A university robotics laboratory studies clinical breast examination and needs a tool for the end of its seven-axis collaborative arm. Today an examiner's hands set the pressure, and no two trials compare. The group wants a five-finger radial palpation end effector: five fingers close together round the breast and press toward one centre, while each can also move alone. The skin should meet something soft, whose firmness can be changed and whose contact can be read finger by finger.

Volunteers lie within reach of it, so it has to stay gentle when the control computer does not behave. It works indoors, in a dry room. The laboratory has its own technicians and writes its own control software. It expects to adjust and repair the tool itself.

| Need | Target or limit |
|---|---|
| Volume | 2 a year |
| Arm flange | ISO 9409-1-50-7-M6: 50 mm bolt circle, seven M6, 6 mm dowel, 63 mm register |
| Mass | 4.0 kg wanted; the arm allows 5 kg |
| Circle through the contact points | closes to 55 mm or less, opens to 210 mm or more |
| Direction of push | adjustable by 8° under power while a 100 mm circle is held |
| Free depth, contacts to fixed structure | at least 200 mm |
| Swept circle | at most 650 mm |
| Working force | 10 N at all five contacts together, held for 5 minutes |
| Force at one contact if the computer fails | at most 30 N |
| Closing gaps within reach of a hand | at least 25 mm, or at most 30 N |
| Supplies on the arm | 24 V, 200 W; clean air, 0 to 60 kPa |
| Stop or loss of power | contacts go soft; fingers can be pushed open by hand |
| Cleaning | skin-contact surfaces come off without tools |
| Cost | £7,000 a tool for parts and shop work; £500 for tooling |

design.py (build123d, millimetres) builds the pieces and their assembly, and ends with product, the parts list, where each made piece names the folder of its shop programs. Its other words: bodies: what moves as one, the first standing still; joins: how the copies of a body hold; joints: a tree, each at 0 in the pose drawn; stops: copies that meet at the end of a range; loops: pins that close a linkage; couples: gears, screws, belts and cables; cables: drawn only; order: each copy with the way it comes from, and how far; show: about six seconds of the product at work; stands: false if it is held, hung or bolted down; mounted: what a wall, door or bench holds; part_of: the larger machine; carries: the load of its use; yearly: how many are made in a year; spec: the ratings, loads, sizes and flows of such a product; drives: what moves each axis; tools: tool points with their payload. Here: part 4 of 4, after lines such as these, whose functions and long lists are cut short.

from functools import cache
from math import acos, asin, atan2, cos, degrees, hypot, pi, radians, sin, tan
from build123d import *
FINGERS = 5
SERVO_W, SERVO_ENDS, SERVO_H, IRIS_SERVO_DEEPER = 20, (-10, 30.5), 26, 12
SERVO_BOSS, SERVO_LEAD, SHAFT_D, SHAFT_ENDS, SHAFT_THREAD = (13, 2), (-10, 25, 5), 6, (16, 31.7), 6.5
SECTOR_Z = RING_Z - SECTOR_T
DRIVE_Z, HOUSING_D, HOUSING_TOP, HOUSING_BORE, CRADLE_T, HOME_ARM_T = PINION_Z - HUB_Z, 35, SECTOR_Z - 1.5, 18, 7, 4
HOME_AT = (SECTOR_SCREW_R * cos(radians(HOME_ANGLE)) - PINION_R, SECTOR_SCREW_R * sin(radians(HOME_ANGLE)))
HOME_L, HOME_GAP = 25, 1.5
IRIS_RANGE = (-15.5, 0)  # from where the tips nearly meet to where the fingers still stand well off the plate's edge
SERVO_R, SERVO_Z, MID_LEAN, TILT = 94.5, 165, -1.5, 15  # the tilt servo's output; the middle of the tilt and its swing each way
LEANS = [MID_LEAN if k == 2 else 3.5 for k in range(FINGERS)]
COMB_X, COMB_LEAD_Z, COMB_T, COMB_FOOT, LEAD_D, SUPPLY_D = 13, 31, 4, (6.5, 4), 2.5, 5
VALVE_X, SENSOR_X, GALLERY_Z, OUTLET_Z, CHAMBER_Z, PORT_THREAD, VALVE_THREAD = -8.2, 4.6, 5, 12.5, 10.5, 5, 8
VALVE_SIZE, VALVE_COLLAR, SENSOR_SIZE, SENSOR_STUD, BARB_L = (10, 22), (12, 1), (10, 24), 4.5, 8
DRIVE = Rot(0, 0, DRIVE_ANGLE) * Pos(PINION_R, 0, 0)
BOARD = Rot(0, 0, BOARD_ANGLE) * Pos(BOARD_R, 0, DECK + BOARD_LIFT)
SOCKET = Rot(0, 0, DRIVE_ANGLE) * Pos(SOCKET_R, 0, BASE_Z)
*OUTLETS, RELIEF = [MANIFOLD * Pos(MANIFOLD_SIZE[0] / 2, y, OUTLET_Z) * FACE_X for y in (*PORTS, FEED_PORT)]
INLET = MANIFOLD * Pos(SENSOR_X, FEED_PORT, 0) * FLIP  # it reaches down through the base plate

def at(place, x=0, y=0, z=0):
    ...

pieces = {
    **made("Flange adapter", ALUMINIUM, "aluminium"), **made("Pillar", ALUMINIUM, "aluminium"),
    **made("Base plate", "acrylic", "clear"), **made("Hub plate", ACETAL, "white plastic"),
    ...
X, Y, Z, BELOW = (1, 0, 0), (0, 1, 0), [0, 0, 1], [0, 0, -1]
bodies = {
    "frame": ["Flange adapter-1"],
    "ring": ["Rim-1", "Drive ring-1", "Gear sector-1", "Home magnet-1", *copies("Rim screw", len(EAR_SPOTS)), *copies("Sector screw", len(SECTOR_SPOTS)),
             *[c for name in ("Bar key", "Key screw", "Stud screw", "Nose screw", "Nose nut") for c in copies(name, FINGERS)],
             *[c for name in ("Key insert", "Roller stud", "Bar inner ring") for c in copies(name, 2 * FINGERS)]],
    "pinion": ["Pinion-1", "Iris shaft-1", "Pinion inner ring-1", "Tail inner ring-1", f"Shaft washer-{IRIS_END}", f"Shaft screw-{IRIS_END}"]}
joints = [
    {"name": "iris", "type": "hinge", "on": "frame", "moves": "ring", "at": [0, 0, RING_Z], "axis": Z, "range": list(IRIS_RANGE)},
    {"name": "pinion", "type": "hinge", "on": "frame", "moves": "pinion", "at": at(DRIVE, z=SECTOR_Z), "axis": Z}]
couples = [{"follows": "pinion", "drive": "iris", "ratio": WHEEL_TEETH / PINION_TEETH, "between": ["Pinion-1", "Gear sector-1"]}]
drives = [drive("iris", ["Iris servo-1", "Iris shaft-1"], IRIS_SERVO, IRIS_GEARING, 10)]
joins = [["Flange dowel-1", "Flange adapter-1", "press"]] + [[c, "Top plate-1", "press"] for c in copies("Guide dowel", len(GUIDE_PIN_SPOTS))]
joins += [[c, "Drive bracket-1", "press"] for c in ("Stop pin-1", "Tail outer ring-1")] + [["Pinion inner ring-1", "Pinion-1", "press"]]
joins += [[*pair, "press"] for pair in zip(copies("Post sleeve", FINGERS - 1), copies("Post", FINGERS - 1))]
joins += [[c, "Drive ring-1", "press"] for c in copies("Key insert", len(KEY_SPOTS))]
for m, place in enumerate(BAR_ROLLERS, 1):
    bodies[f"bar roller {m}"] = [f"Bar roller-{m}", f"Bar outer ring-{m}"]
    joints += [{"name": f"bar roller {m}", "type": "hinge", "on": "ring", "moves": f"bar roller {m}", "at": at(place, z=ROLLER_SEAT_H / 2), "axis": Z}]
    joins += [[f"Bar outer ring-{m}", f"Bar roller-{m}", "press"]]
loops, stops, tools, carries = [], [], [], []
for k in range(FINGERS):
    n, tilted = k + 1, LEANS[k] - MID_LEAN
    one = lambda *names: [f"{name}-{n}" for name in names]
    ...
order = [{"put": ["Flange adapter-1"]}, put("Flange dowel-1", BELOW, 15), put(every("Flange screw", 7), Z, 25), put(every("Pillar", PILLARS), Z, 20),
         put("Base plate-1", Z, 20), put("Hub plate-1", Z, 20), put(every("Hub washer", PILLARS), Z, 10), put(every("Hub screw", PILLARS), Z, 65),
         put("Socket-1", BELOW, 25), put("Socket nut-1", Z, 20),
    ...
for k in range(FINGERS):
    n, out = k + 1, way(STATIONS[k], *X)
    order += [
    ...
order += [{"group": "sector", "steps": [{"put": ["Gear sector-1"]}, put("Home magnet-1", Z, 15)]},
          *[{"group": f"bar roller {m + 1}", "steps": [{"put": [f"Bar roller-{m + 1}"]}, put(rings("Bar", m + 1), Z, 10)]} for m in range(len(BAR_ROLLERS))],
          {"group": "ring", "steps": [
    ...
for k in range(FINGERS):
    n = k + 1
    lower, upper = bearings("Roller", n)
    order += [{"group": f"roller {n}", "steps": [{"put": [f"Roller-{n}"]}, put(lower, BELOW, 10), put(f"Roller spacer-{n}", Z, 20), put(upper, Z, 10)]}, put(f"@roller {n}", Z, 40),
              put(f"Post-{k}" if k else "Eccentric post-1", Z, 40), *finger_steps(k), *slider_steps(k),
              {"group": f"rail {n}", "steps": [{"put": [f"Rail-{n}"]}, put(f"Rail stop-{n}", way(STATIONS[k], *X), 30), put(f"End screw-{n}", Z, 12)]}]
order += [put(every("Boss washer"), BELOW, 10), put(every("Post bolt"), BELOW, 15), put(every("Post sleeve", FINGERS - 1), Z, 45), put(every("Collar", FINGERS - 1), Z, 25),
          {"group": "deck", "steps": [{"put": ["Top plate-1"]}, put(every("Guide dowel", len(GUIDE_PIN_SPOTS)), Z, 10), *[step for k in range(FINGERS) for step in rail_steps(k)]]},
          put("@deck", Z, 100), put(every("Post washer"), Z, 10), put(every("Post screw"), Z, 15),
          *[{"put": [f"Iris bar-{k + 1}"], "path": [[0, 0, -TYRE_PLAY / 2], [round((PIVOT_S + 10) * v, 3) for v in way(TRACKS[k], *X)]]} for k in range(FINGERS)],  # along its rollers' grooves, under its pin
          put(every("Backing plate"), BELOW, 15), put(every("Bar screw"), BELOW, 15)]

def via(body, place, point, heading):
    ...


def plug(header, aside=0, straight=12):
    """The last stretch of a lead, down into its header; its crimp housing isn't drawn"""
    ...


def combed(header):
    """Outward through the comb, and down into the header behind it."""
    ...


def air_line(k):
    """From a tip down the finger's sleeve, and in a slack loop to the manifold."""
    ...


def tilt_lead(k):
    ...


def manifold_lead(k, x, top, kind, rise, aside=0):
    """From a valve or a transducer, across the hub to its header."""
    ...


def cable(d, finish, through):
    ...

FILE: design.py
LEAD_LOOPS = [(-60, -50, 110, 180), (-20, 0, 105, 180), (-50, 35, 115, 165), (-45, 30, 105, 195), (-50, 35, 105, 150)]
IRIS_CASE = DRIVE * Pos(0, 0, DRIVE_Z - IRIS_SERVO_DEEPER)
OUTLET_OF, HEADER_OF = (4, 3, 0, 1, 2), (4, 3, 2, 1, 5)  # which outlet and which header each finger takes
# Supply: 24 V, 8.4 A at most, from an isolated supply in the cabinet, by two pins of the socket for each pole and 2 x 1 mm2 to J1 and the 10 A fuse F1.
# Drive rail: 24 V behind two switches in series, the force-guided relay K1 and the transistor Q8, which also charges the rail slowly after K1 has shut.
#   Each branch has a fuse that the supply can blow, under its header's rating: 2.5 A for the iris servo (2 A at stall, J4), 1.5 A for each tilt servo
#   (1.2 A, J5 to J9), 0.25 A for the six valves (21 mA each; J10 to J14 and J20, switched by Q1 to Q6). One data line joins the servos and reads
#   each one's encoder and load. No axis has a brake or a fan.
# Logic rail: 5 V, 0.2 A from the converter U1, behind the 0.5 A fuse F2. It feeds the controller A1, the line driver U2, the transducers (J15 to J19) and the home switch (J3).
# Stop: the operator's and the patient's buttons each open two channels, which the cabinet feeds with 24 V by the socket and the bus lead (J2, with RS-485).
#   One feeds K1's coil, the other Q8's gate. K1 holds itself, so it stays off until the controller starts it anew, and the controller reads both channels,
#   the rail and K1's break contact before each start. Either channel, or the controller's watchdog, drops the rail; the fingers can then be pushed aside by hand.
# Force: each servo's own driver holds it, the iris to its rated 1.8 N m and each tilt to 0.85 N m, by a current limit that is stored and locked in it; stops and fuses still bear the stall.
#   As the iris shuts, each finger's detent lets go at 14 to 18 N; the controller works with 10 N a tip, and stops when the iris's load
#   falls suddenly. Outward no work is done, so it allows the iris only its friction and 20 N at one slider, which clicks a detent home, and each tilt only its
#   weight and 0.5 N m, which is 15 N at the top plate's rounded edge. At the hard stops a finger still stands 13 mm from that edge.
# Air: 0 to 60 kPa from a regulator in the cabinet, by a 4 mm tube along the arm to the fitting under the base plate; the relief valve opens at 70 kPa.
#   Without power the feed valve shuts the supply off and exhausts the gallery, and the five valves open to it, so that every stop vents the tips.
cables = [
    cable(SUPPLY_D, "black rubber", [via("frame", SOCKET, (1.5, 0, 19), Z), via("frame", SOCKET, (1.5, 0, 27), Z), via("frame", SOCKET, (-3, 20, 46), (-0.25, 1, 0)), *combed("supply")]),
    cable(3, "grey rubber", [via("frame", SOCKET, (-2.6, 0, 19), Z), via("frame", SOCKET, (-12, 15, 40), (-0.7, 1, 0)), *plug("bus")]),
    cable(LEAD_D, "black rubber", [via("frame", IRIS_CASE, SERVO_LEAD, (-1, 0, 0)), via("frame", IRIS_CASE, (-40, 28, 14), (-1, 0.3, 0.3)),
                                   via("frame", BOARD, (-18, -36, 44), (0.3, 1, 0)), *combed("servo 0")]),
    cable(2, "black rubber", [via("frame", DRIVE * Pos(*HOME_AT, SECTOR_Z - HOME_GAP), (0, 0, -HOME_L), BELOW), via("frame", DRIVE, (14, 47, 116), (-1, 0.2, -0.1)),
                              via("frame", DRIVE, (-40, 48, 116), (-1, 0, -0.1)), *plug("home")]),
    *[cable(LEAD_D, "black rubber", tilt_lead(k)) for k in range(FINGERS)],
    *[cable(1.2, f"{colour} rubber", manifold_lead(k, VALVE_X, VALVE_SIZE[1], "valve", 14, aside)) for k in range(FINGERS + 1) for colour, aside in (("grey", -3), ("black", 3))],
    *[cable(LEAD_D, "grey rubber", manifold_lead(k, SENSOR_X, SENSOR_SIZE[1], "pressure", 9)) for k in range(FINGERS)],
    *[cable(3, "clear", air_line(k)) for k in range(FINGERS)]]


def tilts(angle):
    """All fingers so far from the middle of their tilt."""
    return {f"tilt {k + 1}": angle + MID_LEAN - lean for k, lean in enumerate(LEANS)}


product = {
    "name": "Five-finger radial breast palpation end effector",
    "yearly": 2,
    "part_of": "collaborative robot arm",
    "stands": False,
    "mounted": ["Flange adapter-1"],
    "pieces": pieces, "bodies": bodies, "joins": joins, "joints": joints, "loops": loops, "couples": couples, "stops": stops,
    "drives": drives, "tools": tools, "carries": carries, "cables": cables, "order": order,
    "show": [
        {"move": {"iris": IRIS_RANGE[1], **tilts(14)}, "seconds": 1},
        {"move": {"iris": IRIS_RANGE[0]}, "seconds": 1.8},
        {"move": tilts(6), "seconds": 0.7},
        {"move": tilts(11), "seconds": 0.5},
        {"move": {"iris": 0, **tilts(-1)}, "seconds": 1.6},
        {"move": dict.fromkeys(tilts(0), 0), "seconds": 0.5}],
    "spec": {"grams": 4000,
             "volts": 24, "watts": 200, "mates": [["Flange adapter-1", "PCD 50"]],
             "flows": [{"of": "air", "bar": 0.6, "in": at(INLET, z=14), "out": at(o, z=BARB_L - 1), "bore": 1.5} for o in OUTLETS]},
}
